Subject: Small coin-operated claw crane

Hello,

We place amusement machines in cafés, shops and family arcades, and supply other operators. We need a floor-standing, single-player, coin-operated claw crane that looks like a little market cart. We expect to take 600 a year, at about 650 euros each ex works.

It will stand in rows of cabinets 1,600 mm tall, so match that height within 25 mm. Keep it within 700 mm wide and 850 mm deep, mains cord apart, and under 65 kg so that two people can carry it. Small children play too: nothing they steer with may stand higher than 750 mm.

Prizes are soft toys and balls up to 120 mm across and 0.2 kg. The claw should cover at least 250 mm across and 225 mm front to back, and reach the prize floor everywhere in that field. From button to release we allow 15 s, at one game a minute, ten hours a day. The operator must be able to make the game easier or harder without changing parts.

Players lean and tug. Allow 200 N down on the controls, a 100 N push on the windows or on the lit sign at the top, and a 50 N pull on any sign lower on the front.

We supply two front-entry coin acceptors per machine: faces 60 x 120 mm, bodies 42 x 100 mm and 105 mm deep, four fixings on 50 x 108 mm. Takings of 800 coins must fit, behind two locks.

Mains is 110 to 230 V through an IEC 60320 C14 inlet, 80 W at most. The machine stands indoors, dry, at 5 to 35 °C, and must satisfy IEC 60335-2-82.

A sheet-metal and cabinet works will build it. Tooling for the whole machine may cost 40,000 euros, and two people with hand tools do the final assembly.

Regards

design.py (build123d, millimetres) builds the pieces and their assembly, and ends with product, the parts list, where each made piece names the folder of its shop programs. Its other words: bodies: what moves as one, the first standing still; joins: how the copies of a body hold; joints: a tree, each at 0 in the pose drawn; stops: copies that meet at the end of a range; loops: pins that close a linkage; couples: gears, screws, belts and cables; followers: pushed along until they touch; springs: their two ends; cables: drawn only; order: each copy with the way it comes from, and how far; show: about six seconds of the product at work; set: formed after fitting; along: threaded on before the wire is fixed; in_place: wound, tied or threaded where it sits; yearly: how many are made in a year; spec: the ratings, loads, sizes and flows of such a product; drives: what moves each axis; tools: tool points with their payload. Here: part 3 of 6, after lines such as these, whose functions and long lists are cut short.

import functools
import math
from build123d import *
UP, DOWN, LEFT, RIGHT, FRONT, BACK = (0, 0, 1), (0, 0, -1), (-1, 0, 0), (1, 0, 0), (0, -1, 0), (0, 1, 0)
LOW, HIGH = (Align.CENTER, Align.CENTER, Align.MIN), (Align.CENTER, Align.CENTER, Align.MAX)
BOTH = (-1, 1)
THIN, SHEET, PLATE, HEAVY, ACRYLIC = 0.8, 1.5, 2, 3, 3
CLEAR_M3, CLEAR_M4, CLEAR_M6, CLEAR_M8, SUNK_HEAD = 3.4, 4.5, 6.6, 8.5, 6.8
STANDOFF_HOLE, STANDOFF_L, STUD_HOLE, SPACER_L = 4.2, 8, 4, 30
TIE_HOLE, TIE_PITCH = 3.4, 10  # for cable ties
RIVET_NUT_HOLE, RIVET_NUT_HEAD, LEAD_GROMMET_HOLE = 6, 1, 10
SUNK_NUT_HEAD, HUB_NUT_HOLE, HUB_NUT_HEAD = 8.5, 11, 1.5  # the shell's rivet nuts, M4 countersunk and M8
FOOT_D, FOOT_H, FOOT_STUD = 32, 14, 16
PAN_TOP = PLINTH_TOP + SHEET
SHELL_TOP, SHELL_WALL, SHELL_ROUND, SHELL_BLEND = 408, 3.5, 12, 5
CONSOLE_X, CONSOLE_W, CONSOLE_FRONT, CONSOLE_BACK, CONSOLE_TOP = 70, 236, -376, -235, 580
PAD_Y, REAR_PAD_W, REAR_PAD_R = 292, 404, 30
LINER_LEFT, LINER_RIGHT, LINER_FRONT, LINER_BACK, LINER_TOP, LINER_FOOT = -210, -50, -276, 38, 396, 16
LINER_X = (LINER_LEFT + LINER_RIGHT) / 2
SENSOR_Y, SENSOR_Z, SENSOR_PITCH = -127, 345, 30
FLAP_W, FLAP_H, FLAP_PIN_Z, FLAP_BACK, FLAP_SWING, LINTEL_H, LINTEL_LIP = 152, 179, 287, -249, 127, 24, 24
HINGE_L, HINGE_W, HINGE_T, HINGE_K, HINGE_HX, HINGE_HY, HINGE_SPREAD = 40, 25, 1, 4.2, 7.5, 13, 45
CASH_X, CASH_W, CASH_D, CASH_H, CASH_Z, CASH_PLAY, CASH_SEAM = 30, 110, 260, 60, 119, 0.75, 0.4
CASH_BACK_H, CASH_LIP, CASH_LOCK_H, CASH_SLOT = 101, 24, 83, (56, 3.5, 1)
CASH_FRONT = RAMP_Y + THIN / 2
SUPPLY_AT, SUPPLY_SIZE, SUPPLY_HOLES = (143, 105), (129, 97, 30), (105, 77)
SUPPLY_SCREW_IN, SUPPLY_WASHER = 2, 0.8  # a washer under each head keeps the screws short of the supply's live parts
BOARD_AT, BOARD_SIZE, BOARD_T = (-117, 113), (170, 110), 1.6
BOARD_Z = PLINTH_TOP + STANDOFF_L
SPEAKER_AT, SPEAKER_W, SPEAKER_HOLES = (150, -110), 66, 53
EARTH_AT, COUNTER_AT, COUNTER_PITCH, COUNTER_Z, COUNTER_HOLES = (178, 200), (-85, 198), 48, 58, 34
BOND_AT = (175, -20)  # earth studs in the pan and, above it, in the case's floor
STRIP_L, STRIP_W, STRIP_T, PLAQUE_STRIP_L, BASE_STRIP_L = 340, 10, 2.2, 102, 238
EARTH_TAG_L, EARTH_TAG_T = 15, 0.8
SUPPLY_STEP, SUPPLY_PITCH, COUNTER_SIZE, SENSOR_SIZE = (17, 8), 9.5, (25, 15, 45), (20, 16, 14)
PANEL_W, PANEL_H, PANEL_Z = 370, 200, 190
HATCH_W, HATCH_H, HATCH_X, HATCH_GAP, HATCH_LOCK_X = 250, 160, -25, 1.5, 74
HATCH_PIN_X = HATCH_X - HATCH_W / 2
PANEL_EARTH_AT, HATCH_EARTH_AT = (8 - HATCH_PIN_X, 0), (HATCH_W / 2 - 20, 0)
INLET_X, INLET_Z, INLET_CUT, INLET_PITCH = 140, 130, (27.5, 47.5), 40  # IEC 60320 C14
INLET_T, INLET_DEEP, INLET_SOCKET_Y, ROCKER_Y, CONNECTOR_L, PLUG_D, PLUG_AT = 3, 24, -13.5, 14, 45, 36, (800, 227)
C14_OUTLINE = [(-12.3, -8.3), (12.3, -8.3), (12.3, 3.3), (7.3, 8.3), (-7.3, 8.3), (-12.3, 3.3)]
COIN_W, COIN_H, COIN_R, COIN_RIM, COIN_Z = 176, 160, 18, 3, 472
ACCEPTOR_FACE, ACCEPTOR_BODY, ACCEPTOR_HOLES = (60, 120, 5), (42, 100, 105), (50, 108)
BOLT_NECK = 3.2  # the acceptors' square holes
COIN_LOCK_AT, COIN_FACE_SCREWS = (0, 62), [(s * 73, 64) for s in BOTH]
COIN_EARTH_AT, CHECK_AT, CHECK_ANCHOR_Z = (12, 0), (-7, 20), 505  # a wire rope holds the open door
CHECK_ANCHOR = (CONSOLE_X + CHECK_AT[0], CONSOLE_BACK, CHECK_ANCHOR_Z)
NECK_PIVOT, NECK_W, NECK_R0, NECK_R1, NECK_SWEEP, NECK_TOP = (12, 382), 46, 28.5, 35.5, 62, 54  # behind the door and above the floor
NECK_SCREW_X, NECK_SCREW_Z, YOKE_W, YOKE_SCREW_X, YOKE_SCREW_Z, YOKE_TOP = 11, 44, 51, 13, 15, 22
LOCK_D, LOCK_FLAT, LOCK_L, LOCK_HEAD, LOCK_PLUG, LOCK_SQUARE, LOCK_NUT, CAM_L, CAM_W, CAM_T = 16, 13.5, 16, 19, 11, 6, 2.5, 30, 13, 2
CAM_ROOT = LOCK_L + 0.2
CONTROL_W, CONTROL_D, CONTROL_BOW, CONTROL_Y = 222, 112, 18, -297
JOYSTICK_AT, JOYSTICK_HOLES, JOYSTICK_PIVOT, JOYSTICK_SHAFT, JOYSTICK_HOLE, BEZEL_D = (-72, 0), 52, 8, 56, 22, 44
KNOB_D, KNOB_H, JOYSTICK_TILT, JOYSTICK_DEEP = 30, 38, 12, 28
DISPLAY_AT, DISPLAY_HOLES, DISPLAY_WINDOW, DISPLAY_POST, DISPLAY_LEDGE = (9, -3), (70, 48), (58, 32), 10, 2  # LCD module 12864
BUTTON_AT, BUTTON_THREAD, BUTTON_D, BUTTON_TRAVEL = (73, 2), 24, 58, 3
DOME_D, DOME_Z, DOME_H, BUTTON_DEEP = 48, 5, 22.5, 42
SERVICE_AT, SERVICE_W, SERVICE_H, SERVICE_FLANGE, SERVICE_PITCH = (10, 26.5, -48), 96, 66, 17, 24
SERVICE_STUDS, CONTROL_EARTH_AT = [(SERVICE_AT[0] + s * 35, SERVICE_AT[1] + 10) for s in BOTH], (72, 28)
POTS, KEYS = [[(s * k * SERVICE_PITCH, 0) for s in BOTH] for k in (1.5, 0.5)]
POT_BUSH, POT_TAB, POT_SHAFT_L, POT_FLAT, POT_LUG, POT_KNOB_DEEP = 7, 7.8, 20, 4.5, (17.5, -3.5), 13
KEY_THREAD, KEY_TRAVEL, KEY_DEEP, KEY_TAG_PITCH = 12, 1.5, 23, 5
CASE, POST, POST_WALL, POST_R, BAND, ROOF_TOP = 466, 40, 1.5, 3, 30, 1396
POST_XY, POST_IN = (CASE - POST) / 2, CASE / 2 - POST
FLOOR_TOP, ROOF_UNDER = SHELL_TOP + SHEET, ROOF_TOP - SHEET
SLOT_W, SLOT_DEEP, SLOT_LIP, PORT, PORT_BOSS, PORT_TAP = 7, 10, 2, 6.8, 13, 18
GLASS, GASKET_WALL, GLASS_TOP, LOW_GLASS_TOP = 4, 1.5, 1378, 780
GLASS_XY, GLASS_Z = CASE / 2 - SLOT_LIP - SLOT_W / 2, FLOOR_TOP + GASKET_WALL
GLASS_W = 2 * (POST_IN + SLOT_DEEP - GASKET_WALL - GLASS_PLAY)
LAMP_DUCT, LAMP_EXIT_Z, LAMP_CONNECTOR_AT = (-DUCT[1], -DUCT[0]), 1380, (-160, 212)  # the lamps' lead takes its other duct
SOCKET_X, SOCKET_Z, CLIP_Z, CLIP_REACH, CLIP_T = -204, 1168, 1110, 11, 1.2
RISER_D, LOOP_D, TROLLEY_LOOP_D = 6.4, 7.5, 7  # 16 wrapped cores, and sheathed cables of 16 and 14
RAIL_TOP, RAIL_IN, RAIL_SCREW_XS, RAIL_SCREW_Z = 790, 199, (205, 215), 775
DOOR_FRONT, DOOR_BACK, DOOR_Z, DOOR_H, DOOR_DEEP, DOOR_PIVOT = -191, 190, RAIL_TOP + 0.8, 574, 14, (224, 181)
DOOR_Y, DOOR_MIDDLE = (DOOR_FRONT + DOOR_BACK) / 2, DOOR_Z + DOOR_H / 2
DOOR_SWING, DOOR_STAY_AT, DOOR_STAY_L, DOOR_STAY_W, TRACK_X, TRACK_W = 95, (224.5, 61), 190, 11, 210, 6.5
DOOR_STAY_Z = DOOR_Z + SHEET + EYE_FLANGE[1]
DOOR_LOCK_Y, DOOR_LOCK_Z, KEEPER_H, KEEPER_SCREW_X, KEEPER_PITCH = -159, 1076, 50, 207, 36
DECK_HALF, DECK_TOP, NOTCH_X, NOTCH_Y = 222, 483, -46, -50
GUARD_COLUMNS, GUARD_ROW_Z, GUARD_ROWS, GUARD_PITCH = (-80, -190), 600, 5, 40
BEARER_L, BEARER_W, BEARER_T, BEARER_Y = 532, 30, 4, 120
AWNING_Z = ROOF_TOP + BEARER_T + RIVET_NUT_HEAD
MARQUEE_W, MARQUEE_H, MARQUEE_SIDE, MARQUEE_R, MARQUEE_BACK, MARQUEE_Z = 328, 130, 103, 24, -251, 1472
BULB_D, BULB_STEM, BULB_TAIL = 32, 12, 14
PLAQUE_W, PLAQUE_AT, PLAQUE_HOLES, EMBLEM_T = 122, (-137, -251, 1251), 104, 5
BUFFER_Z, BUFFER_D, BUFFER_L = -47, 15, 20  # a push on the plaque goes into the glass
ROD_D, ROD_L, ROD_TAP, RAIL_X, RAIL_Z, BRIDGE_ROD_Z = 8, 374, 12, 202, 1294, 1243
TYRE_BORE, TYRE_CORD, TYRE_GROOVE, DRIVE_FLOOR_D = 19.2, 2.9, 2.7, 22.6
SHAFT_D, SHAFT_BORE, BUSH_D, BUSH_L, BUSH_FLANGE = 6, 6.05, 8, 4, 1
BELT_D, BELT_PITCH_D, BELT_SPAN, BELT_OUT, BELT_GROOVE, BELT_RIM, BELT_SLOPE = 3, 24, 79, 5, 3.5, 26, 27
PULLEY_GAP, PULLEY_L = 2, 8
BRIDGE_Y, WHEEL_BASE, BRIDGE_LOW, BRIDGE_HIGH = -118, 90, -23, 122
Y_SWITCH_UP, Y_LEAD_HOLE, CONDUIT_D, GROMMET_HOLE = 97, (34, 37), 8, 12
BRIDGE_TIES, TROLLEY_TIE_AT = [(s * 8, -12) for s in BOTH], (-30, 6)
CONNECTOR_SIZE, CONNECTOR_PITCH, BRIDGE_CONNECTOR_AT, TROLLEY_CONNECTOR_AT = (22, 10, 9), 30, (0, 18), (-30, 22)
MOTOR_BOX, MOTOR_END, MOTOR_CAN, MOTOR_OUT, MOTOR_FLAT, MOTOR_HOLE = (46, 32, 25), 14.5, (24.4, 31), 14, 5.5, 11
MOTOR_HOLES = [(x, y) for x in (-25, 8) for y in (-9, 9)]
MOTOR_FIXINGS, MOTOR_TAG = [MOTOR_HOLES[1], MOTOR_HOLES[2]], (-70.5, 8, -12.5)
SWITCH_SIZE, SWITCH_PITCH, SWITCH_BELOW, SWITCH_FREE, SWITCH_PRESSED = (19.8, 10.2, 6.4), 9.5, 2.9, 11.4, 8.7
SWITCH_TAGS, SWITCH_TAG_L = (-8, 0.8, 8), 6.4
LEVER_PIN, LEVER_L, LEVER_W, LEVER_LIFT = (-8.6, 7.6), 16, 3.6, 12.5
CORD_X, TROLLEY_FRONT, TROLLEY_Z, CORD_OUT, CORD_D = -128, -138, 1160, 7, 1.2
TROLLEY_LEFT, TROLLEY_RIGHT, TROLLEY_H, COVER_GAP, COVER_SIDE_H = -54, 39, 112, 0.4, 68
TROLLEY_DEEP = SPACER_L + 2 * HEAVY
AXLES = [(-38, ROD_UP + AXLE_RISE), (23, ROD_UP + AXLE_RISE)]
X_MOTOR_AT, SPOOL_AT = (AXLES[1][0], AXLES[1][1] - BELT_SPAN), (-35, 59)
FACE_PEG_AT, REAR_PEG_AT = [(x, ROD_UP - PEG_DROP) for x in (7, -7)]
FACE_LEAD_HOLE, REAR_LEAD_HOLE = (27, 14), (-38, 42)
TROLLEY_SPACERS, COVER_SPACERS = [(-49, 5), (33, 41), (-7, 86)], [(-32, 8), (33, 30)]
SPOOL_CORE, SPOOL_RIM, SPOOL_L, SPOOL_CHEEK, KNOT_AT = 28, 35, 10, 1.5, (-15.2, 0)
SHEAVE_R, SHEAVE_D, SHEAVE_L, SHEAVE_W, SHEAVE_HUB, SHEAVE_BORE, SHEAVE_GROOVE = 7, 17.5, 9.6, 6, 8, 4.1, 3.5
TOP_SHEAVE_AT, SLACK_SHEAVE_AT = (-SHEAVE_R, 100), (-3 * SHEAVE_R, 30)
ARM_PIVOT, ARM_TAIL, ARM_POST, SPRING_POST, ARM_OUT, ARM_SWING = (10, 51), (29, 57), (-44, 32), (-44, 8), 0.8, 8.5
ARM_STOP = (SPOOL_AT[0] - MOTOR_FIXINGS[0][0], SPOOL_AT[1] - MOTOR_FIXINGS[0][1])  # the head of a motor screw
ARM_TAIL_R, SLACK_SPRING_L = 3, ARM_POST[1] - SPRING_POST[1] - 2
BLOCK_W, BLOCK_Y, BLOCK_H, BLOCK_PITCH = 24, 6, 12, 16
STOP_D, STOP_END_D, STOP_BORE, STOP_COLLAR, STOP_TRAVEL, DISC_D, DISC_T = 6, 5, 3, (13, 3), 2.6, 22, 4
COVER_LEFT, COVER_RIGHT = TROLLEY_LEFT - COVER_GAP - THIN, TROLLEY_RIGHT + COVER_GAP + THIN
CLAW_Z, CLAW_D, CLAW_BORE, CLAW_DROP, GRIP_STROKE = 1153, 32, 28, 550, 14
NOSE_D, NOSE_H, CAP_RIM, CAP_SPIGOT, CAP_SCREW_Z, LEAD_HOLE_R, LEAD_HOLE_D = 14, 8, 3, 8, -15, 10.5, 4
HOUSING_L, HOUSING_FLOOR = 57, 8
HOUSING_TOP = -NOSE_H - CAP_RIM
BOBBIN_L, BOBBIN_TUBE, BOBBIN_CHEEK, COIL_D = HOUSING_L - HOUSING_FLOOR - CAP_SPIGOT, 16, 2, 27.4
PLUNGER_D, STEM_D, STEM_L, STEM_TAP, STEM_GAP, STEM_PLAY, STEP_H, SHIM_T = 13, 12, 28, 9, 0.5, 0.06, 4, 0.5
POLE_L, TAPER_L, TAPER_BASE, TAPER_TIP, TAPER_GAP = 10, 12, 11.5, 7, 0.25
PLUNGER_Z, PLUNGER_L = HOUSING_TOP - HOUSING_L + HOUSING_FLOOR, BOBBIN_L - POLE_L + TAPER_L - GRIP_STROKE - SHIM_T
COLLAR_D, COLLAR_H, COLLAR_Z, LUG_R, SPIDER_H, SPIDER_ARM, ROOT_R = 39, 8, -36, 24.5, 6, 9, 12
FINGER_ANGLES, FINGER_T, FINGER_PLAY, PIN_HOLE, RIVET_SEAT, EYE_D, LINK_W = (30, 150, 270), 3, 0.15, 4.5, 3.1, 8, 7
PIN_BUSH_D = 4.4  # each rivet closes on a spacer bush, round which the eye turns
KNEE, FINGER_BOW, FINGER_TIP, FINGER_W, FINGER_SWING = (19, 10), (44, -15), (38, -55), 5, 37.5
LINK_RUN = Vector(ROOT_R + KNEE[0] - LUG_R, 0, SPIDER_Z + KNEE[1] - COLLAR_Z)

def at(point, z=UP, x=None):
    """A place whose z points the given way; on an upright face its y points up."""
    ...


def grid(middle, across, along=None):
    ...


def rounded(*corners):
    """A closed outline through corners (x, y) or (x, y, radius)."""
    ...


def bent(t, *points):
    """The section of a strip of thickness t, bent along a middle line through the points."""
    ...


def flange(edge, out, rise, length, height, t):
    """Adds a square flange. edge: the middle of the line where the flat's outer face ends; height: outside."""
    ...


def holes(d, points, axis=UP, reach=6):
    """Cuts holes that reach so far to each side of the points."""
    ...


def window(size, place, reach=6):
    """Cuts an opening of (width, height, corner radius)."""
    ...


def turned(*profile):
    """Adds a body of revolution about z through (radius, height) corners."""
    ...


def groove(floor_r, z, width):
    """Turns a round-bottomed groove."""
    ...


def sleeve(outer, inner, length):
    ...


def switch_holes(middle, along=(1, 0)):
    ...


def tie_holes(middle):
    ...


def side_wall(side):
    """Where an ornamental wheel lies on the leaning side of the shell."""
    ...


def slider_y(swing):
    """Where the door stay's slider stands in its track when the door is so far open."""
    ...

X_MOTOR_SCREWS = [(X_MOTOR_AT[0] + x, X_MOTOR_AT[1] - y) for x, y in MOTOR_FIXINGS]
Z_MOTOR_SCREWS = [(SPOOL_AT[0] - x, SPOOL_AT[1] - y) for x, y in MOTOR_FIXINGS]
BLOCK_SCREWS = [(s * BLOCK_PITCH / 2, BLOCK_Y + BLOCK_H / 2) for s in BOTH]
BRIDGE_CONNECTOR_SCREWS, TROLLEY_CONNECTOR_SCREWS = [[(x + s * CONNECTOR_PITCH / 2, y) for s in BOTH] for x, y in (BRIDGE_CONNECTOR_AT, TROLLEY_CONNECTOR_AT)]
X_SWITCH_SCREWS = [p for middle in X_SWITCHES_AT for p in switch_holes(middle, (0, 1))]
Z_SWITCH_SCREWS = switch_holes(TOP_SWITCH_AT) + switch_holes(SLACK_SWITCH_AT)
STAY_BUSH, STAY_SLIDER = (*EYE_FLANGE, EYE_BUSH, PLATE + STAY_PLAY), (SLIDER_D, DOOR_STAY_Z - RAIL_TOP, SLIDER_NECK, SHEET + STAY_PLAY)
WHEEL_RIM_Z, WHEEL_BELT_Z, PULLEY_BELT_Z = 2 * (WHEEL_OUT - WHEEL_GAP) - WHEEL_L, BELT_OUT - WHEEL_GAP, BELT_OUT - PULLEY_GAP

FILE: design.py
def make_motor_pulley():
    bore, rim = SHAFT_BORE / 2, BELT_RIM / 2
    with BuildPart() as pulley:
        turned((bore, 0), (rim, 0), (rim, PULLEY_L), (bore, PULLEY_L))
        groove((BELT_PITCH_D - BELT_D) / 2, PULLEY_BELT_Z, BELT_GROOVE)
        holes(3, [(rim, 0, PULLEY_BELT_Z)], RIGHT, rim)  # M3, under the belt
    return pulley.part


def trolley_plate():
    """Adds what the trolley's two plates share."""
    extrude(rounded((TROLLEY_LEFT, 0, 2), (TROLLEY_RIGHT, 0, 2), (TROLLEY_RIGHT, TROLLEY_H, 4), (TROLLEY_LEFT, TROLLEY_H, 4)), HEAVY, dir=DOWN)
    holes(BUSH_D, AXLES)
    holes(CLEAR_M3, TROLLEY_SPACERS)


def make_trolley_face_plate():
    with BuildPart() as plate:
        trolley_plate()
        holes(MOTOR_HOLE, [SPOOL_AT])
        holes(GROMMET_HOLE, [FACE_LEAD_HOLE])
        holes(CLEAR_M3, Z_MOTOR_SCREWS + COVER_SPACERS)
        holes(3, [FACE_PEG_AT, TOP_SHEAVE_AT, ARM_PIVOT, *BLOCK_SCREWS])  # M3
        holes(2, [SPRING_POST, *Z_SWITCH_SCREWS])  # M2
    return plate.part


def make_trolley_rear_plate():
    with BuildPart() as plate:
        trolley_plate()
        holes(MOTOR_HOLE, [X_MOTOR_AT])
        holes(GROMMET_HOLE, [REAR_LEAD_HOLE])
        holes(CLEAR_M3, X_MOTOR_SCREWS)
        holes(3, [REAR_PEG_AT])  # M3
        holes(2, X_SWITCH_SCREWS + TROLLEY_CONNECTOR_SCREWS)  # M2
        holes(TIE_HOLE, tie_holes(TROLLEY_TIE_AT))
    return plate.part


def make_trolley_cover():
    """Its front's outer face lies on z = 0; the cheeks reach back below the rods."""
    left, right = COVER_LEFT + 2 * THIN, COVER_RIGHT - 2 * THIN
    with BuildPart() as cover:
        extrude(rounded((left, 0), (right, 0), (right, TROLLEY_H + 3, 3), (left, TROLLEY_H + 3, 3)), THIN, dir=DOWN)
        for x, out in ((left, LEFT), (right, RIGHT)):
            flange((x, COVER_SIDE_H / 2, 0), out, DOWN, COVER_SIDE_H, THIN + SPACER_L + TROLLEY_DEEP, THIN)
        holes(CLEAR_M3, COVER_SPACERS)
    return cover.part


def make_spool():
    bore, core, rim = SHAFT_BORE / 2, SPOOL_CORE / 2, SPOOL_RIM / 2
    with BuildPart() as spool:
        turned((bore, 0), (rim, 0), (rim, SPOOL_CHEEK), (core, SPOOL_CHEEK), (core, SPOOL_L - SPOOL_CHEEK), (rim, SPOOL_L - SPOOL_CHEEK), (rim, SPOOL_L), (bore, SPOOL_L))
        holes(3, [(core, 0, SPOOL_L / 2)], RIGHT, core)  # M3
        holes(2, [(*KNOT_AT, SPOOL_L)], reach=SPOOL_CHEEK)  # the cord is knotted through this cheek
    return spool.part


def make_cord_sheave():
    bore, rim = SHEAVE_BORE / 2, SHEAVE_D / 2
    with BuildPart() as sheave:
        turned((bore, 0), (SHEAVE_HUB / 2, 0), (SHEAVE_HUB / 2, SHEAVE_L - SHEAVE_W), (rim, SHEAVE_L - SHEAVE_W), (rim, SHEAVE_L), (bore, SHEAVE_L))
        groove(SHEAVE_R - CORD_D / 2, SHEAVE_L - SHEAVE_W / 2, SHEAVE_GROOVE)
    return sheave.part


def make_slack_arm():
    """The claw's weight holds it up against a screw head in its wide hole, whose other side ends its fall."""
    pivot, stop = Vector(ARM_PIVOT), Vector(ARM_STOP)
    wide = pivot + (stop - pivot).rotate(Axis.Z, -ARM_SWING / 2)
    with BuildPart() as arm:
        with BuildSketch():
            for a, b, width in ((ARM_TAIL, pivot, 2 * ARM_TAIL_R), (pivot, wide, 9), (wide, SLACK_SHEAVE_AT, 9), (SLACK_SHEAVE_AT, ARM_POST, 6)):
                SlotCenterPoint((Vector(a) + Vector(b)) / 2, b, width)
            with Locations(wide):
                Circle(7.5)
        extrude(amount=HEAVY)
        holes(5.5 + 2 * (wide - stop).length, [tuple(wide)])
        holes(4.1, [ARM_PIVOT])
        holes(3, [SLACK_SHEAVE_AT])  # M3
        holes(2, [ARM_POST])  # M2
    return arm.part


def make_guide_block():
    with BuildPart() as block:
        Box(BLOCK_W, BLOCK_H, 2 * CORD_OUT, align=LOW)
        holes(STOP_D + 0.1, [(0, 0, CORD_OUT)], BACK, BLOCK_H)
        holes(CLEAR_M3, [(x, 0, CORD_OUT) for x, _ in BLOCK_SCREWS], reach=CORD_OUT)
    return block.part


STOP_SHANK = BLOCK_Y + BLOCK_H + STOP_TRAVEL
STOP_PLAY = 0.04  # the disc is bonded on with retaining compound


def make_stop_tube():
    bore, end, shank, collar = STOP_BORE / 2, (STOP_END_D - STOP_PLAY) / 2, STOP_D / 2, STOP_COLLAR[0] / 2
    top = STOP_SHANK + STOP_COLLAR[1]
    with BuildPart() as tube:
        turned((bore, -DISC_T), (end - 0.3, -DISC_T), (end, 0.3 - DISC_T), (end, 0), (shank, 0), (shank, STOP_SHANK), (collar, STOP_SHANK), (collar, top), (bore, top))
    return tube.part


def make_stop_disc():
    with BuildPart() as disc:
        Cylinder(DISC_D / 2, DISC_T, align=HIGH)
        chamfer(disc.edges().group_by(Axis.Z)[0], 1)
        Hole(STOP_END_D / 2)
    return disc.part


# Springs: outside diameter, wire, active coils, free length, fitted length
STOP_SPRING = (8, 0.4, 4, 11, BLOCK_Y + STOP_TRAVEL)
SLACK_SPRING = (4.5, 0.35, 16, 12, SLACK_SPRING_L)
CLAW_SPRING = (15, 0.6, 3, 25, STEM_L - HOUSING_FLOOR)


def spring(outer, wire, coils, free, fitted):
    return sleeve(outer, outer - 2 * wire, fitted)


def make_stop_spring():
    return spring(*STOP_SPRING)


def make_slack_spring():
    return spring(*SLACK_SPRING)


def make_claw_spring():
    return spring(*CLAW_SPRING)


# ---- Claw

CAP_FIT, KNOT_D, CAP_TAP, CORD_EASE = 0.08, 4, 7, 0.8  # the mouth of the cord's hole is eased


def make_claw_cap():
    nose, rim, spigot, under = NOSE_D / 2, CLAW_D / 2, (CLAW_BORE - CAP_FIT) / 2, HOUSING_TOP - CAP_SPIGOT
    pole, mouth, floor = PLUNGER_D / 2, under - POLE_L, under - POLE_L + TAPER_L
    with BuildPart() as cap:
        turned((1, -CORD_EASE), (1 + CORD_EASE, 0), (nose - 1, 0), (nose, -1), (nose, -NOSE_H), (rim - 1, -NOSE_H), (rim, -NOSE_H - 1), (rim, HOUSING_TOP), (spigot, HOUSING_TOP),
               (spigot, under + 0.5), (spigot - 0.5, under), (pole, under), (pole, mouth), (TAPER_BASE / 2 + TAPER_GAP, mouth),
               (TAPER_TIP / 2 + TAPER_GAP, floor), (KNOT_D / 2, floor), (KNOT_D / 2, -NOSE_H), (1, -NOSE_H))
        holes(LEAD_HOLE_D, [(0, -LEAD_HOLE_R, HOUSING_TOP)], reach=10)  # the coil's lead
        holes(3, [(s * spigot, 0, CAP_SCREW_Z) for s in BOTH], RIGHT, CAP_TAP)  # M3
    return cap.part


def make_claw_housing():
    rim, bore, guide, floor = CLAW_D / 2, CLAW_BORE / 2, STEM_D / 2 + STEM_GAP, HOUSING_FLOOR - HOUSING_L
    with BuildPart() as housing:
        turned((bore, 0), (rim, 0), (rim, 1.5 - HOUSING_L), (rim - 1.5, -HOUSING_L), (guide, -HOUSING_L), (guide, floor), (bore, floor))
        holes(CLEAR_M3, [(0, 0, CAP_SCREW_Z - HOUSING_TOP)], RIGHT, CLAW_D)
    return housing.part


BOBBIN_D, BOBBIN_BORE, BOBBIN_GUIDE = CLAW_BORE - 0.4, PLUNGER_D + 0.1, STEM_D + 0.2


def make_bobbin():
    bore, guide, tube, rim = BOBBIN_BORE / 2, BOBBIN_GUIDE / 2, BOBBIN_TUBE / 2, BOBBIN_D / 2
    with BuildPart() as bobbin:
        turned((bore, STEP_H), (guide, STEP_H), (guide, 0), (rim, 0), (rim, BOBBIN_CHEEK), (tube, BOBBIN_CHEEK), (tube, BOBBIN_L - BOBBIN_CHEEK), (rim, BOBBIN_L - BOBBIN_CHEEK), (rim, BOBBIN_L), (bore, BOBBIN_L))
        holes(LEAD_HOLE_D, [(0, -LEAD_HOLE_R, BOBBIN_L)], reach=BOBBIN_CHEEK)
    return bobbin.part


def make_plunger():
    core, stem, nose = PLUNGER_D / 2, STEM_D / 2, PLUNGER_L - TAPER_L
    with BuildPart() as plunger:
        turned((0, -STEM_L), (stem - 0.3, -STEM_L), (stem, 0.3 - STEM_L), (stem, STEP_H), (core, STEP_H), (core, nose), (TAPER_BASE / 2, nose),
               (TAPER_TIP / 2, PLUNGER_L), (0, PLUNGER_L))
        holes(4, [(0, 0, -STEM_L)], reach=STEM_TAP)  # M4
    return plunger.part


def collar_outline():
    with BuildSketch() as outline:
        Circle(COLLAR_D / 2)
        with PolarLocations(0, 3):
            Rectangle(LUG_R + EYE_D / 2, FINGER_T, align=(Align.MIN, Align.CENTER))
        fillet([v for v in outline.vertices() if Vector(v).length < LUG_R], 2)
    return outline.sketch


def make_claw_collar():
    with BuildPart() as collar:
        extrude(collar_outline(), COLLAR_H / 2, both=True)
        Hole(CLAW_D / 2 + 0.05)
        for angle in (0, 120, 240):
            with Locations(Rot(0, 0, angle) * at((LUG_R, 0, 0), FRONT)):
                Cylinder(PIN_HOLE / 2, FINGER_T, mode=Mode.SUBTRACT)
        holes(3, [(-COLLAR_D / 2, 0, 0)], RIGHT)  # M3
    return collar.part


FORK_W, FORK_ROOT, FORK_END = FINGER_T + 2 * FINGER_PLAY, 6, ROOT_R + EYE_D / 2


def spider_outline(slotted=True):
    with BuildSketch() as outline:
        with PolarLocations(0, 3):
            Rectangle(FORK_END, SPIDER_ARM, align=(Align.MIN, Align.CENTER))
        fillet([v for v in outline.vertices() if Vector(v).length < SPIDER_ARM], 4)
        if slotted:
            with PolarLocations(FORK_ROOT + FORK_END / 2, 3):
                SlotOverall(FORK_END, FORK_W, mode=Mode.SUBTRACT)
    return outline.sketch


def make_spider():
    with BuildPart() as spider:
        extrude(spider_outline(), SPIDER_H / 2, both=True)
        Hole(CLEAR_M4 / 2)
        for angle in (0, 120, 240):
            with Locations(Rot(0, 0, angle) * at((ROOT_R, 0, 0), FRONT)):
                Cylinder(RIVET_SEAT / 2, SPIDER_ARM, mode=Mode.SUBTRACT)
    return spider.part


def make_finger():
    """About its pivot on the spider: x outward, y up."""
    (kx, ky), (bx, by), (tx, ty), w = KNEE, FINGER_BOW, FINGER_TIP, FINGER_W / 2
    with BuildPart() as finger:
        with BuildSketch():
            SlotCenterPoint((kx / 2, ky / 2), KNEE, EYE_D)
            with BuildLine():
                ThreePointArc((kx + 1, ky + w), (bx + w, by + 1), (tx + 1, ty - 0.5))
                TangentArc((tx + 1, ty - 0.5), (tx - 1, ty + 0.5), tangent=(-1, -2))
                ThreePointArc((tx - 1, ty + 0.5), (bx - w, by - 1), (kx - 1, ky - w))
                Line((kx - 1, ky - w), (kx + 1, ky + w))
            make_face()
        extrude(amount=FINGER_T / 2, both=True)
        holes(PIN_HOLE, [(0, 0), KNEE])
    return finger.part


def make_pivot_bush():
    return sleeve(PIN_BUSH_D, RIVET_SEAT, FORK_W)


def make_link():
    with BuildPart() as link:
        with BuildSketch():
            SlotCenterPoint((LINK_RUN.length / 2, 0), (0, 0), LINK_W)
        extrude(amount=SHEET)
        holes(RIVET_SEAT, [(0, 0), (LINK_RUN.length, 0)])
    return link.part


# ---- Fasteners and other standard parts. A screw's origin lies under its head.

PITCH = {2: 0.4, 2.5: 0.45, 3: 0.5, 4: 0.7, 5: 0.8, 6: 1, 8: 1.25, 10: 1.5}
BUTTON_HEAD = {3: (5.7, 1.65, 2), 4: (7.6, 2.2, 2.5), 6: (10.5, 3.3, 4), 8: (14, 4.4, 5)}  # diameter, height, key
CAP_HEAD = {3: (5.5, 3, 2.5), 4: (7, 4, 3)}
PAN_HEAD = {2: (4, 1.6), 2.2: (4.2, 1.8), 2.5: (5, 2.1), 2.9: (5.5, 2.4)}
NUT = {2: (4, 1.6), 3: (5.5, 2.4), 4: (7, 3.2), 5: (8, 4.7)}
SHOULDER = {4: (3, 3, 7, 3, 2), 6: (5, 9.5, 10, 4.5, 3)}  # thread and its length, head and its height, key


def hexagon(across_flats, z0, z1, mode=Mode.ADD):
    with BuildSketch() as section:
        RegularPolygon(across_flats / 2, 6, major_radius=False)
    extrude(Pos(0, 0, z0) * section.sketch, z1 - z0, dir=UP, mode=mode)


def shank(d, length, top=0):
    return [(0, -length), (0.39 * d, -length), (d / 2, 0.12 * d - length), (d / 2, top)]


def make_button_screw(d, length):
    head, height, key = BUTTON_HEAD[d]
    with BuildPart() as screw:
        turned(*shank(d, length), (head / 2, 0), (head / 2, 0.15 * height), (0.4 * head, 0.65 * height), (0.22 * head, height), (0, height))
        hexagon(key, 0.4 * height, height, Mode.SUBTRACT)
    return screw.part


def make_security_screw(d, length):
    """A pin in its socket keeps out a plain key."""
    _, height, key = BUTTON_HEAD[d]
    with BuildPart() as screw:
        add(make_button_screw(d, length))
        Cylinder(0.2 * key, 0.9 * height, align=LOW)
    return screw.part


def make_square_neck_bolt(length):
    with BuildPart() as bolt:
        turned(*shank(3, length), (3.5, 0), (3.5, 1.6, 1.5), (0, 1.6))
        Box(3, 3, 2, align=HIGH)
    return bolt.part


def make_cap_screw(d, length):
    head, height, key = CAP_HEAD[d]
    with BuildPart() as screw:
        turned(*shank(d, length), (head / 2, 0), (head / 2, height), (0, height))
        hexagon(key, height / 2, height, Mode.SUBTRACT)
    return screw.part


def make_pan_screw(d, length):
    """With a flat tip in the metric sizes and a point in the tapping ones."""
    head, height = PAN_HEAD[d]
    stem = shank(d, length) if d in PITCH else [(0, -length), (0.1 * d, -length), (d / 2, 0.8 * d - length), (d / 2, 0)]
    with BuildPart() as screw:
        turned(*stem, (head / 2, 0), (head / 2, 0.55 * height), (0.32 * head, height), (0, height))
        with Locations((0, 0, height)):
            for angle in (0, 90):
                Box(head / 2, d / 5, height, rotation=(0, 0, angle), mode=Mode.SUBTRACT)
    return screw.part


def make_sunk_screw(length):
    with BuildPart() as screw:
        turned(*shank(3, length, -1.86), (3.36, 0), (0, 0))  # ISO 10642 M3
        hexagon(2, -1.1, 0, Mode.SUBTRACT)
    return screw.part


def make_set_screw(length):
    with BuildPart() as screw:
        turned(*shank(3, length), (0, 0))  # ISO 4026 M3
        hexagon(1.5, -2, 0, Mode.SUBTRACT)
    return screw.part


def make_shoulder_screw(d, length):
    thread, reach, head, height, key = SHOULDER[d]
    with BuildPart() as screw:
        turned(*shank(thread, reach), (d / 2, 0), (d / 2, length), (head / 2, length), (head / 2, length + height), (0, length + height))
        hexagon(key, length + height / 2, length + height, Mode.SUBTRACT)
    return screw.part


def make_nut(d, across_flats, height, insert=0):
    with BuildPart() as nut:
        hexagon(across_flats, 0, height)
        if insert:
            Cylinder(0.47 * across_flats, height + insert, align=LOW)
        Hole(d / 2)
    return nut.part


def make_blind_rivet(grip):
    with BuildPart() as rivet:
        turned((0, -grip - 4.4), (1.5, -grip - 4.4), (2.3, -grip - 1.3), (2.3, -grip), (1.6, -grip), (1.6, 0), (3.35, 0), (3.35, 0.45), (1, 1.3), (1, 0.4), (0, 0.4))
    return rivet.part


def make_sunk_rivet_nut():
    body, head = RIVET_NUT_HOLE / 2, SUNK_NUT_HEAD / 2
    with BuildPart() as nut:
        turned((2, -12), (body - 0.4, -12), (body, -11.6), (body, body - head), (head, 0), (2.35, 0), (2.35, -7), (2, -7))
    return nut.part


def make_hub_nut():
    body = HUB_NUT_HOLE / 2
    with BuildPart() as nut:
        turned((4, -19), (body - 0.4, -19), (body, -18.6), (body, 0), (8, 0), (8, HUB_NUT_HEAD), (4.5, HUB_NUT_HEAD), (4.5, -11), (4, -11))
    return nut.part


def make_rivet_nut():
    body = RIVET_NUT_HOLE / 2
    with BuildPart() as nut:
        turned((2, -10), (body - 0.4, -10), (body, -9.6), (body, 0), (4.5, 0), (4.5, RIVET_NUT_HEAD), (2.35, RIVET_NUT_HEAD), (2.35, -5.5), (2, -5.5))
    return nut.part


def make_flush_stud(d=STUD_HOLE, length=12):
    with BuildPart() as stud:
        Cylinder(d / 2, length, align=LOW)
    return stud.part


def make_crimp_eye():
    with BuildPart() as tag:
        Cylinder(4.5, EARTH_TAG_T, align=LOW)
        Box(EARTH_TAG_L, 4, EARTH_TAG_T, align=(Align.MAX, Align.CENTER, Align.MIN))
        with Locations(at((-EARTH_TAG_L, 0, 2.7), RIGHT)):
            Cylinder(2.5, 8, align=LOW)
        holes(4.3, [(0, 0)])
    return tag.part


def make_rivet(grip):
    with BuildPart() as rivet:
        turned((0, -grip - 1.8), (2.65, -grip - 1.8, 1.6), (2.65, -grip), (1.5, -grip), (1.5, 0), (2.65, 0), (2.65, 1.8, 1.6), (0, 1.8))
    return rivet.part


def make_bush():
    bore, body = SHAFT_D / 2 + 0.03, BUSH_D / 2
    with BuildPart() as bush:
        turned((bore, BUSH_FLANGE - BUSH_L), (body - 0.4, BUSH_FLANGE - BUSH_L), (body, BUSH_FLANGE - BUSH_L + 0.5), (body, 0), (6, 0), (6, BUSH_FLANGE), (bore, BUSH_FLANGE))
    return bush.part


def make_grommet(hole, wall, lip):
    bore, seat, rim = CONDUIT_D / 2, hole / 2, hole / 2 + lip
    with BuildPart() as grommet:
        turned((bore, -wall - lip), (rim, -wall - lip, lip / 2), (rim, -wall), (seat, -wall), (seat, 0), (rim, 0), (rim, lip, lip / 2), (bore, lip))
    return grommet.part


def make_harness_clip():
    """The cable runs along y; the screw stands on the origin."""
    loop = LOOP_D / 2 + CLIP_T
    with BuildPart() as clip:
        with BuildSketch(Plane.XZ):
            with Locations((-CLIP_REACH, 0)):
                Rectangle(CLIP_REACH + 4.5, 2 * CLIP_T, align=(Align.MIN, Align.MIN))
            with Locations((-CLIP_REACH, loop)):
                Circle(loop)
                Circle(LOOP_D / 2, mode=Mode.SUBTRACT)
        extrude(amount=4, both=True)
        holes(CLEAR_M3, [(0, 0)])
    return clip.part


def make_cable_tie(wall, d):
    """Drawn tight round a cable and through two holes in a wall."""
    half = TIE_PITCH / 2
    with BuildPart() as tie:
        with BuildSketch(Plane.XZ):
            add(rounded((-half - 0.5, -wall - 1, 1), (half + 0.5, -wall - 1, 1), (half + 0.5, d + 1.2, d / 2 + 1), (-half - 0.5, d + 1.2, d / 2 + 1)))
            add(rounded((0.5 - half, -wall), (half - 0.5, -wall), (half - 0.5, d + 0.2, d / 2), (0.5 - half, d + 0.2, d / 2)), mode=Mode.SUBTRACT)
        extrude(amount=1.25, both=True)
        with Locations((half + 1.5, 0, 0.5)):
            Box(4, 4.5, 4, align=LOW)
    return tie.part


def make_buffer():
    with BuildPart() as buffer:
        turned(*shank(4, 10), (BUFFER_D / 2, 0), (BUFFER_D / 2, BUFFER_L, 1), (0, BUFFER_L))
    return buffer.part


def make_tyre():
    with BuildPart() as tyre:
        Torus((TYRE_BORE + TYRE_CORD) / 2, TYRE_CORD / 2)
    return tyre.part


def make_foot():
    with BuildPart() as foot:
        turned(*shank(10, FOOT_STUD), (FOOT_D / 2, 0, 3), (FOOT_D / 2, FOOT_H, 2), (0, FOOT_H))
    return foot.part


def make_hinge_leaf(side):
    """The fixed leaf, with the pin, lies at -x."""
    third, pin = HINGE_L / 3, 1.1
    knuckles = [(0, third - 0.2)] if side > 0 else [(s * third, third) for s in BOTH]
    with BuildPart() as leaf:
        with Locations((side * (HINGE_W + HINGE_K + 0.4) / 4, 0, 0)):
            Box((HINGE_W - HINGE_K - 0.4) / 2, HINGE_L, HINGE_T, align=LOW)
        for y, width in knuckles:
            with Locations((side * HINGE_K / 2, y, 0)):
                Box(HINGE_K - 1, width, HINGE_T, align=LOW)
            with Locations(at((0, y, HINGE_K / 2), BACK)):
                Cylinder(HINGE_K / 2, width)
        with Locations(at((0, 0, HINGE_K / 2), BACK)):
            Cylinder(pin + 0.03 * (side > 0), HINGE_L, mode=Mode.SUBTRACT if side > 0 else Mode.ADD)
        holes(CLEAR_M3, [(side * HINGE_HX, s * HINGE_HY) for s in BOTH])
    return leaf.part


def make_lock_barrel():
    with BuildPart() as barrel:
        Cylinder(LOCK_D / 2, LOCK_L, align=HIGH)
        Box(LOCK_D, LOCK_FLAT, 2 * LOCK_L, mode=Mode.INTERSECT)
        Cylinder(LOCK_HEAD / 2, 2, align=LOW)
        chamfer(barrel.edges().group_by(Axis.Z)[-1], 0.8)
        Hole(LOCK_PLUG / 2 + 0.05)
    return barrel.part


def make_lock_plug():
    with BuildPart() as plug:
        turned((0, -CAM_ROOT), (LOCK_PLUG / 2, -CAM_ROOT), (LOCK_PLUG / 2, 2), (0, 2))
        with Locations((0, 0, -CAM_ROOT)):
            Box(LOCK_SQUARE, LOCK_SQUARE, CAM_T - 0.1, align=HIGH)
        Box(2.3, 6.8, 18, mode=Mode.SUBTRACT)  # keyway
        holes(4, [(0, 0, -CAM_ROOT)], reach=6)  # M4
    return plug.part


def make_lock_cam(grip):
    """Cranked so that its tip bears so far behind the door's face."""
    root, tip = -CAM_ROOT - CAM_T / 2, -grip - CAM_T / 2
    crank = [(CAM_W, root), (CAM_W, tip)] if grip < CAM_ROOT else []
    with BuildPart() as cam:
        extrude(Plane.XZ * bent(CAM_T, (-CAM_W / 2, root), *crank, (CAM_L, tip)), CAM_W / 2, both=True)
        fillet([e for e in cam.edges().filter_by(Axis.Z) if not -CAM_W / 2 + 1 < e.center().X < CAM_L - 1], 4)
        Box(LOCK_SQUARE, LOCK_SQUARE, 2 * CAM_L, mode=Mode.SUBTRACT)
    return cam.part


def make_led_strip(length):
    with BuildPart() as strip:
        Box(length, STRIP_W, 0.6, align=LOW)
        with GridLocations(34, 0, length // 34, 1):
            Box(5, 5, STRIP_T, align=LOW)
    return strip.part

def make_bulb():
    with BuildPart() as bulb:
        turned((0, -BULB_TAIL), (BULB_STEM / 2, -BULB_TAIL), (BULB_STEM / 2, 0), (BULB_D / 2, 0), (BULB_D / 2, 19, BULB_D / 2 - 1), (0, 19))
    return bulb.part


def make_pane(height):
    with BuildPart() as pane:
        Box(GLASS_W, GLASS, height, align=LOW)
    return pane.part


# ---- Bought units


def make_motor():
    """A worm gear motor: its shaft stands on the origin, its can lies toward -x."""
    (length, width, depth), (can, can_l) = MOTOR_BOX, MOTOR_CAN
    with BuildPart() as motor:
        with Locations((MOTOR_END - length / 2, 0, 0)):
            Box(length, width, depth, align=HIGH)
        fillet(motor.edges().filter_by(Axis.Z), 3)
        Cylinder(5, 0.8, align=LOW)
        with Locations(at((MOTOR_END - length, 0, -depth / 2), LEFT)):
            Cylinder(can / 2, can_l, align=LOW)
            Cylinder(5, can_l + 2.4, align=LOW)
            with GridLocations(2 * MOTOR_TAG[1], 0, 2, 1):
                Box(0.5, 2.8, MOTOR_END - length - MOTOR_TAG[0], align=LOW)
        holes(SHAFT_D + 0.1, [(0, 0)], reach=depth - 2)
        holes(3, MOTOR_HOLES, reach=5)  # M3
    return motor.part


def make_motor_shaft():
    with BuildPart() as output:
        turned((0, -20), (SHAFT_D / 2, -20), (SHAFT_D / 2, MOTOR_OUT - 0.4), (SHAFT_D / 2 - 0.4, MOTOR_OUT), (0, MOTOR_OUT))
        with Locations((MOTOR_FLAT, 0, MOTOR_OUT)):
            Box(SHAFT_D, SHAFT_D, 11, align=HIGH, mode=Mode.SUBTRACT)
    return output.part


def make_belt():
    """Lies round two equal pulleys, the first on the origin and the second at +x."""
    with BuildSketch() as loop:
        with Locations((BELT_SPAN / 2, 0)):
            SlotCenterToCenter(BELT_SPAN, BELT_PITCH_D)
    with BuildPart() as belt:
        with BuildSketch(Plane.YZ):
            with Locations((BELT_PITCH_D / 2, 0)):
                Circle(BELT_D / 2)
        sweep(path=loop.sketch.wire())
    return belt.part


def make_switch():
    """Its lever lies at +y and its terminals at -y."""
    length, height, thick = SWITCH_SIZE
    with BuildPart() as case:
        with Locations((0, height / 2 - SWITCH_BELOW, 0)):
            Box(length, height, thick, align=LOW)
        chamfer(case.edges().filter_by(Axis.Z), 0.4)
        with Locations(*[at((x, -SWITCH_BELOW, thick / 2), FRONT) for x in SWITCH_TAGS]):
            Box(0.5, 3.2, SWITCH_TAG_L, align=LOW)
        holes(2.35, switch_holes((0, 0)), reach=thick)
        holes(1.3, [(*LEVER_PIN, thick / 2)], reach=LEVER_W / 2 + 0.1)
    return case.part


def make_switch_lever():
    with BuildPart() as lever:
        with Locations(Pos(*LEVER_PIN, SWITCH_SIZE[2] / 2) * Rot(0, 0, LEVER_LIFT)):
            Cylinder(0.6, LEVER_W)
            Box(LEVER_L, 0.3, LEVER_W, align=(Align.MIN, Align.CENTER, Align.CENTER))
    return lever.part


def make_power_supply():
    length, width, height = SUPPLY_SIZE
    with BuildPart() as supply:
        Box(length, width, height, align=LOW)
        with Locations((length / 2, 0, SUPPLY_STEP[1])):
            Box(2 * SUPPLY_STEP[0], width - 4, height, align=LOW, mode=Mode.SUBTRACT)
        with Locations((length / 2 - SUPPLY_STEP[0] / 2, 0, SUPPLY_STEP[1])):
            Box(SUPPLY_STEP[0] - 4, 7 * SUPPLY_PITCH, 10, align=LOW)  # seven covered terminals
        with Locations((-8, 0, height)):
            with GridLocations(9, 0, 11, 1):
                Box(3, width - 20, 2, mode=Mode.SUBTRACT)  # vents
        holes(3, grid((0, 0), *SUPPLY_HOLES), reach=SUPPLY_SCREW_IN)  # M3
    return supply.part


def make_inlet():
    with BuildPart() as inlet:
        with BuildSketch():
            RectangleRounded(31, 51.5, 2)
            SlotCenterToCenter(INLET_PITCH, 10)
        extrude(amount=INLET_T)
        with BuildSketch():
            RectangleRounded(INLET_CUT[0] - 0.4, INLET_CUT[1] - 0.4, 2.3)
        extrude(amount=-INLET_DEEP)
        extrude(Pos(0, INLET_SOCKET_Y, INLET_T) * rounded(*C14_OUTLINE), 16.5, dir=DOWN, mode=Mode.SUBTRACT)
        with Locations((0, ROCKER_Y, INLET_T)):
            Box(19.2, 13, 18, mode=Mode.SUBTRACT)
        window((24, 8, 0.5), at((0, 0, INLET_T)), reach=0.5)  # fuse drawer
        with Locations(*[(s * INLET_PITCH / 2, 0, INLET_T) for s in BOTH]):
            CounterSinkHole(CLEAR_M3 / 2, SUNK_HEAD / 2, counter_sink_angle=90)
    return inlet.part


def make_rocker():
    with BuildPart() as rocker:
        section = rounded((-8.8, 3.2), (-8.2, -3), (8.2, -3), (8.8, 3.2), (0, 1.8))
        extrude(Pos(0, ROCKER_Y, INLET_T - 1) * Rot(0, -9, 0) * (Plane.XZ * section), 6.3, both=True)
    return rocker.part


def make_cord_connector():
    with BuildPart() as connector:
        extrude(rounded(*C14_OUTLINE), 16.5, dir=DOWN)
        for z, size in ((0, (25, 17, 3)), (24, (22, 16, 5)), (CONNECTOR_L, (11, 11, 5))):
            with BuildSketch(Plane.XY.offset(z)):
                RectangleRounded(*size)
        loft(ruled=True)
    return connector.part


def make_mains_plug():
    with BuildPart() as plug:
        turned((0, 0), (5.5, 0), (6.5, 18), (PLUG_D / 2, 26, 4), (PLUG_D / 2, 48), (0, 48))
        with Locations(*[(s * 9.5, 0, 48) for s in BOTH]):
            Cylinder(2.4, 19, align=LOW)  # CEE 7/7
    return plug.part


def make_speaker():
    """Sounds toward -z."""
    with BuildPart() as speaker:
        with BuildSketch():
            RectangleRounded(SPEAKER_W, SPEAKER_W, 7)
        extrude(amount=SHEET)
        turned((0, SHEET), (30, SHEET), (20, 19), (22.5, 19), (22.5, 33), (0, 33))
        Cone(28, 8, 12, align=LOW, mode=Mode.SUBTRACT)
        holes(3.6, grid((0, 0), SPEAKER_HOLES))
    return speaker.part


def flanged_unit(size, pitch, hole):
    """Adds a small case that stands on a flange with two screw holes."""
    Box(pitch + 8, size[1], 3, align=LOW)
    Box(*size, align=LOW)
    holes(hole, [(s * pitch / 2, 0) for s in BOTH])


def make_counter():
    with BuildPart() as counter:
        flanged_unit(COUNTER_SIZE, COUNTER_HOLES, 3)  # M3
    return counter.part


def make_connector():
    with BuildPart() as connector:
        flanged_unit(CONNECTOR_SIZE, CONNECTOR_PITCH, 2.4)
    return connector.part


def make_prize_sensor():
    with BuildPart() as sensor:
        flanged_unit(SENSOR_SIZE, SENSOR_PITCH, 3)  # M3
        Cylinder(4, 1, align=HIGH)  # lens
    return sensor.part


def make_acceptor():
    width, height, thick = ACCEPTOR_FACE
    with BuildPart() as acceptor:
        with BuildSketch():
            RectangleRounded(width, height, 4)
        extrude(amount=thick)
        chamfer(acceptor.edges().group_by(Axis.Z)[-1], 1.2)
        Box(*ACCEPTOR_BODY, align=HIGH)
        with BuildSketch(Plane.XY.offset(thick)):
            with Locations((0, 30)):
                SlotOverall(38, 18, rotation=90)
        extrude(amount=3)
        fillet(acceptor.edges().group_by(Axis.Z)[-1], 1)
        with Locations((0, 30, thick)):
            Box(3, 27, 40, mode=Mode.SUBTRACT)  # coin slot
        with Locations((0, -3, thick)):
            Box(20, 12, 7, align=LOW)  # reject button
        with Locations((19, 3, thick)):
            Sphere(2.5)  # lamp
        with Locations(at((0, -34, thick), RIGHT)):
            Cylinder(16, 9)  # return pocket
            Cylinder(13.5, 3.5, mode=Mode.SUBTRACT)
        with Locations((0, -34, thick)):
            Box(3.5, 27, 40, mode=Mode.SUBTRACT)
        with Locations((0, -ACCEPTOR_BODY[1] / 2, -62)):
            Box(4, 40, 30, mode=Mode.SUBTRACT)  # good coins fall out here
        with GridLocations(*ACCEPTOR_HOLES, 2, 2):
            Box(BOLT_NECK, BOLT_NECK, 2 * thick, mode=Mode.SUBTRACT)
    return acceptor.part


def make_joystick_base():
    with BuildPart() as base:
        with BuildSketch():
            RectangleRounded(62, 62, 4)
        extrude(amount=-PLATE)
        Cylinder(23, JOYSTICK_DEEP, align=HIGH)
        with Locations((0, 0, -JOYSTICK_PIVOT)):
            Sphere(7.05, mode=Mode.SUBTRACT)
            Cone(4.5, 7.5, JOYSTICK_PIVOT, align=LOW, mode=Mode.SUBTRACT)
        holes(CLEAR_M3, grid((0, 0), JOYSTICK_HOLES))
    return base.part


def make_joystick_lever():
    with BuildPart() as lever:
        Sphere(7)
        Cylinder(4, JOYSTICK_SHAFT, align=LOW)
        Cylinder(3, JOYSTICK_SHAFT + 10, align=LOW)  # M6
    return lever.part


def make_joystick_knob():
    with BuildPart() as knob:
        turned((3, 0), (7, 0), (KNOB_D / 2, 14, 20), (KNOB_D / 2, KNOB_H, KNOB_D / 2 - 0.5), (0, KNOB_H), (0, 12), (3, 12))
    return knob.part


def make_display():
    with BuildPart() as display:
        Box(75, 53, 1.6, align=HIGH)
        Box(66, 40, 7.6, align=LOW)
        with Locations((-13, 7.8, 0)):
            Box(41.5, 19, 10.5, align=HIGH)  # I2C board
        holes(2.7, grid((0, 0), *DISPLAY_HOLES))
    return display.part


def make_pot_body():
    reach, level = POT_LUG
    with BuildPart() as body:
        turned((0, -8.5), (8.25, -8.5, 0.8), (8.25, 0), (POT_BUSH / 2, 0), (POT_BUSH / 2, 7), (3.06, 7), (3.06, -1.5), (0, -1.5))
        with Locations((0, -6.25, level + 0.95)):
            Box(14, 12.5, 1.4)
        with Locations(*[(x, -reach / 2, level) for x in (-5, 0, 5)]):
            Box(2.2, reach, 0.5)  # lugs
        with Locations((POT_TAB, 0, 0.5)):
            Box(0.9, 2.4, 2)
    return body.part


def make_pot_shaft():
    with BuildPart() as spindle:
        turned((0, -1.4), (3, -1.4), (3, POT_SHAFT_L), (0, POT_SHAFT_L))
        with Locations((0, POT_FLAT, POT_SHAFT_L)):
            Box(6, 6, 10, align=HIGH, mode=Mode.SUBTRACT)
    return spindle.part


def make_pot_knob():
    """Stands in its potentiometer's frame."""
    foot = POT_SHAFT_L - POT_KNOB_DEEP
    with BuildPart() as knob:
        turned((6, foot), (7.5, foot), (7.5, foot + 15), (6.7, foot + 16), (0, foot + 16), (0, foot + 3), (6, foot + 3))
        add(make_pot_shaft(), mode=Mode.SUBTRACT)
    return knob.part


def make_key_body():
    with BuildPart() as body:
        turned((0, -18), (5, -18), (5, -12), (KEY_THREAD / 2, -12), (KEY_THREAD / 2, 0), (7, 0), (7, 0.7), (6.2, 1.5), (4.6, 1.5), (4.6, -1 - KEY_TRAVEL), (0, -1 - KEY_TRAVEL))
        with Locations(*[(s * KEY_TAG_PITCH / 2, 0, -KEY_DEEP) for s in BOTH]):
            Box(0.5, 2.2, 6, align=LOW)
    return body.part


def make_key_button():
    with BuildPart() as button:
        turned((0, -1), (4.5, -1), (4.5, 3.5, 0.3), (0, 3.5))
    return button.part


def make_button_body():
    rim, well = BUTTON_D / 2, DOME_D / 2 + 0.2
    with BuildPart() as body:
        turned((0, -24), (BUTTON_THREAD / 2, -24), (BUTTON_THREAD / 2, 0), (rim, 0), (rim, 9, 3), (well, 9), (well, DOME_Z - BUTTON_TRAVEL), (0, DOME_Z - BUTTON_TRAVEL))
        Box(10, 18, BUTTON_DEEP, align=HIGH)  # lamp holder and switch
    return body.part


def make_button_dome():
    with BuildPart() as dome:
        turned((0, 0), (DOME_D / 2, 0), (DOME_D / 2, DOME_H, DOME_H - 4.5), (0, DOME_H))
    return dome.part


# ---- Where each copy stands

WORLD = Location()


def around(place, angles):
    return [Rot(0, 0, angle) * place for angle in angles]


def on(frame, points, z=0, way=UP):
    """Places on a level of a frame."""
    return [frame * at((x, y, z), way) for x, y in points]


def each(frames, *places):
    return [frame * place for frame in frames for place in places]


PAN, CONTROLS, ROOF, AWNING = Pos(0, 0, PAN_TOP), Pos(CONSOLE_X, CONTROL_Y, CONSOLE_TOP), Pos(0, 0, ROOF_TOP), Pos(0, 0, AWNING_Z)
SUPPLY, BOARD, COUNTERS = PAN * Pos(*SUPPLY_AT) * Rot(0, 0, 90), Pos(*BOARD_AT, BOARD_Z), PAN * Pos(*COUNTER_AT)
PANEL, HATCH = at((0, PAD_Y, PANEL_Z), BACK), at((HATCH_X, PAD_Y, PANEL_Z), BACK)
INLET = at((INLET_X, PAD_Y + SHEET, INLET_Z), BACK)
SENSOR = at((LINER_RIGHT, SENSOR_Y, SENSOR_Z), RIGHT)
TUNNEL, CASH = PAN * Pos(CASH_X, CASH_FRONT), Pos(CASH_X, CASH_FRONT + CASH_D / 2, CASH_Z)
COIN_DOOR, COIN_PIN = at((CONSOLE_X, CONSOLE_FRONT, COIN_Z), FRONT), Pos(CONSOLE_X, CONSOLE_FRONT + NECK_PIVOT[0], NECK_PIVOT[1])
COIN_T = HEAVY + ACRYLIC
NECK_FIXINGS = [COIN_PIN * at((s * NECK_SCREW_X, PLATE - NECK_PIVOT[0], NECK_SCREW_Z), BACK) for s in BOTH]
JOYSTICK, DISPLAY = CONTROLS * Pos(*JOYSTICK_AT, PLATE - STANDOFF_L), CONTROLS * Pos(*DISPLAY_AT, PLATE - DISPLAY_POST)
STICK, BUTTON = JOYSTICK * Pos(0, 0, -JOYSTICK_PIVOT), CONTROLS * Pos(*BUTTON_AT, PLATE + ACRYLIC)
SERVICE = CONTROLS * at(SERVICE_AT, FRONT)
POT_PLACES, KEY_PLACES = on(SERVICE, POTS, -SHEET), on(SERVICE, KEYS)
SIDE_DOOR = at((CASE / 2, DOOR_Y, DOOR_MIDDLE), LEFT)
LOWER_PIVOT, PIVOT_WASHER = Pos(*DOOR_PIVOT, RAIL_TOP), Pos(*DOOR_PIVOT, DOOR_Z + STAY_BUSH[3])
SLIDER_AT = (TRACK_X, slider_y(0))
STAY_EYE, STAY_FOOT = at((*DOOR_STAY_AT, DOOR_STAY_Z), UP, Vector(SLIDER_AT) - DOOR_STAY_AT), at((*SLIDER_AT, DOOR_STAY_Z), DOWN)
STAY_WASHERS = [STAY_EYE * Pos(0, 0, STAY_BUSH[3]), STAY_FOOT * Pos(0, 0, STAY_SLIDER[1] + STAY_SLIDER[3])]
SOCKET, CLIP = at((SOCKET_X, POST_IN, SOCKET_Z), FRONT, UP), at((SOCKET_X, POST_IN, CLIP_Z), FRONT)
LAMP_CONNECTOR = at((*LAMP_CONNECTOR_AT, ROOF_UNDER), DOWN)
MARQUEE, PLAQUE = at((0, MARQUEE_BACK, MARQUEE_Z), FRONT), at(PLAQUE_AT, FRONT)
CART_WHEELS = [side_wall(s) for s in BOTH]
FLAP_HINGES = [at((LINER_X + s * HINGE_SPREAD, FLAP_BACK, FLAP_PIN_Z), BACK, DOWN) for s in BOTH]
HATCH_HINGES = [at((HATCH_PIN_X, PAD_Y + SHEET, PANEL_Z + s * HINGE_SPREAD), BACK, RIGHT) for s in BOTH]
LEAF_SCREWS = {side: [Pos(side * HINGE_HX, s * HINGE_HY, HINGE_T) for s in BOTH] for side in BOTH}
EARTH_POINTS = [PAN * Pos(*EARTH_AT), PANEL * at((*PANEL_EARTH_AT, 0), DOWN, BACK), HATCH * at((*HATCH_EARTH_AT, 0), DOWN, BACK),
                at((*BOND_AT, PAN_TOP), UP, BACK), at((*BOND_AT, SHELL_TOP), DOWN, BACK), COIN_DOOR * at((*COIN_EARTH_AT, 0), DOWN, FRONT),
                CONTROLS * at((*CONTROL_EARTH_AT, 0), DOWN, LEFT)]
EARTH_WALLS = [SHEET] * 5 + [HEAVY, PLATE]
CHECK_POINTS = [COIN_DOOR * at((*CHECK_AT, 0), DOWN, FRONT), at(CHECK_ANCHOR, FRONT, UP) * Pos(0, 0, SHELL_WALL)]
LOCKS = [COIN_DOOR * at((*COIN_LOCK_AT, COIN_T), UP, BACK), HATCH * at((HATCH_X - HATCH_LOCK_X, 0, SHEET), UP, LEFT), at((CASE / 2, DOOR_LOCK_Y, DOOR_LOCK_Z), RIGHT, FRONT),
         CASH * at((0, CASH_D / 2, CASH_LOCK_H), BACK, UP)]
LOCK_WALLS = [COIN_T, SHEET, SHEET, THIN]
CAM_PLAY = 0.5  # takes up the scatter of the moulded wall
COIN_GRIP, HATCH_GRIP = COIN_T + SHELL_WALL + CAM_PLAY, SHEET + SHELL_WALL + CAM_PLAY
JAMBS = [Pos(s * (POST_IN + SLOT_DEEP), -GLASS_XY, FLOOR_TOP) * Rot(0, 0, s * 90) for s in BOTH]
WHOLE_WALLS, DOOR_WALL = (0, 180, 270), 90
GUARD_JOINTS = [at((c, NOTCH_Y, GUARD_ROW_Z), BACK) for c in GUARD_COLUMNS] + [at((NOTCH_X, c, GUARD_ROW_Z), RIGHT) for c in GUARD_COLUMNS]
CLEATS = around(ROOF * Pos(0, CASE / 2, BEARER_T), (180, 0))

PLATE_OUT = ROD_L / 2 + PLATE
LEFT_PLATE, RIGHT_PLATE = [at((x, BRIDGE_Y, BRIDGE_ROD_Z), RIGHT) for x in (-PLATE_OUT, PLATE_OUT - PLATE)]
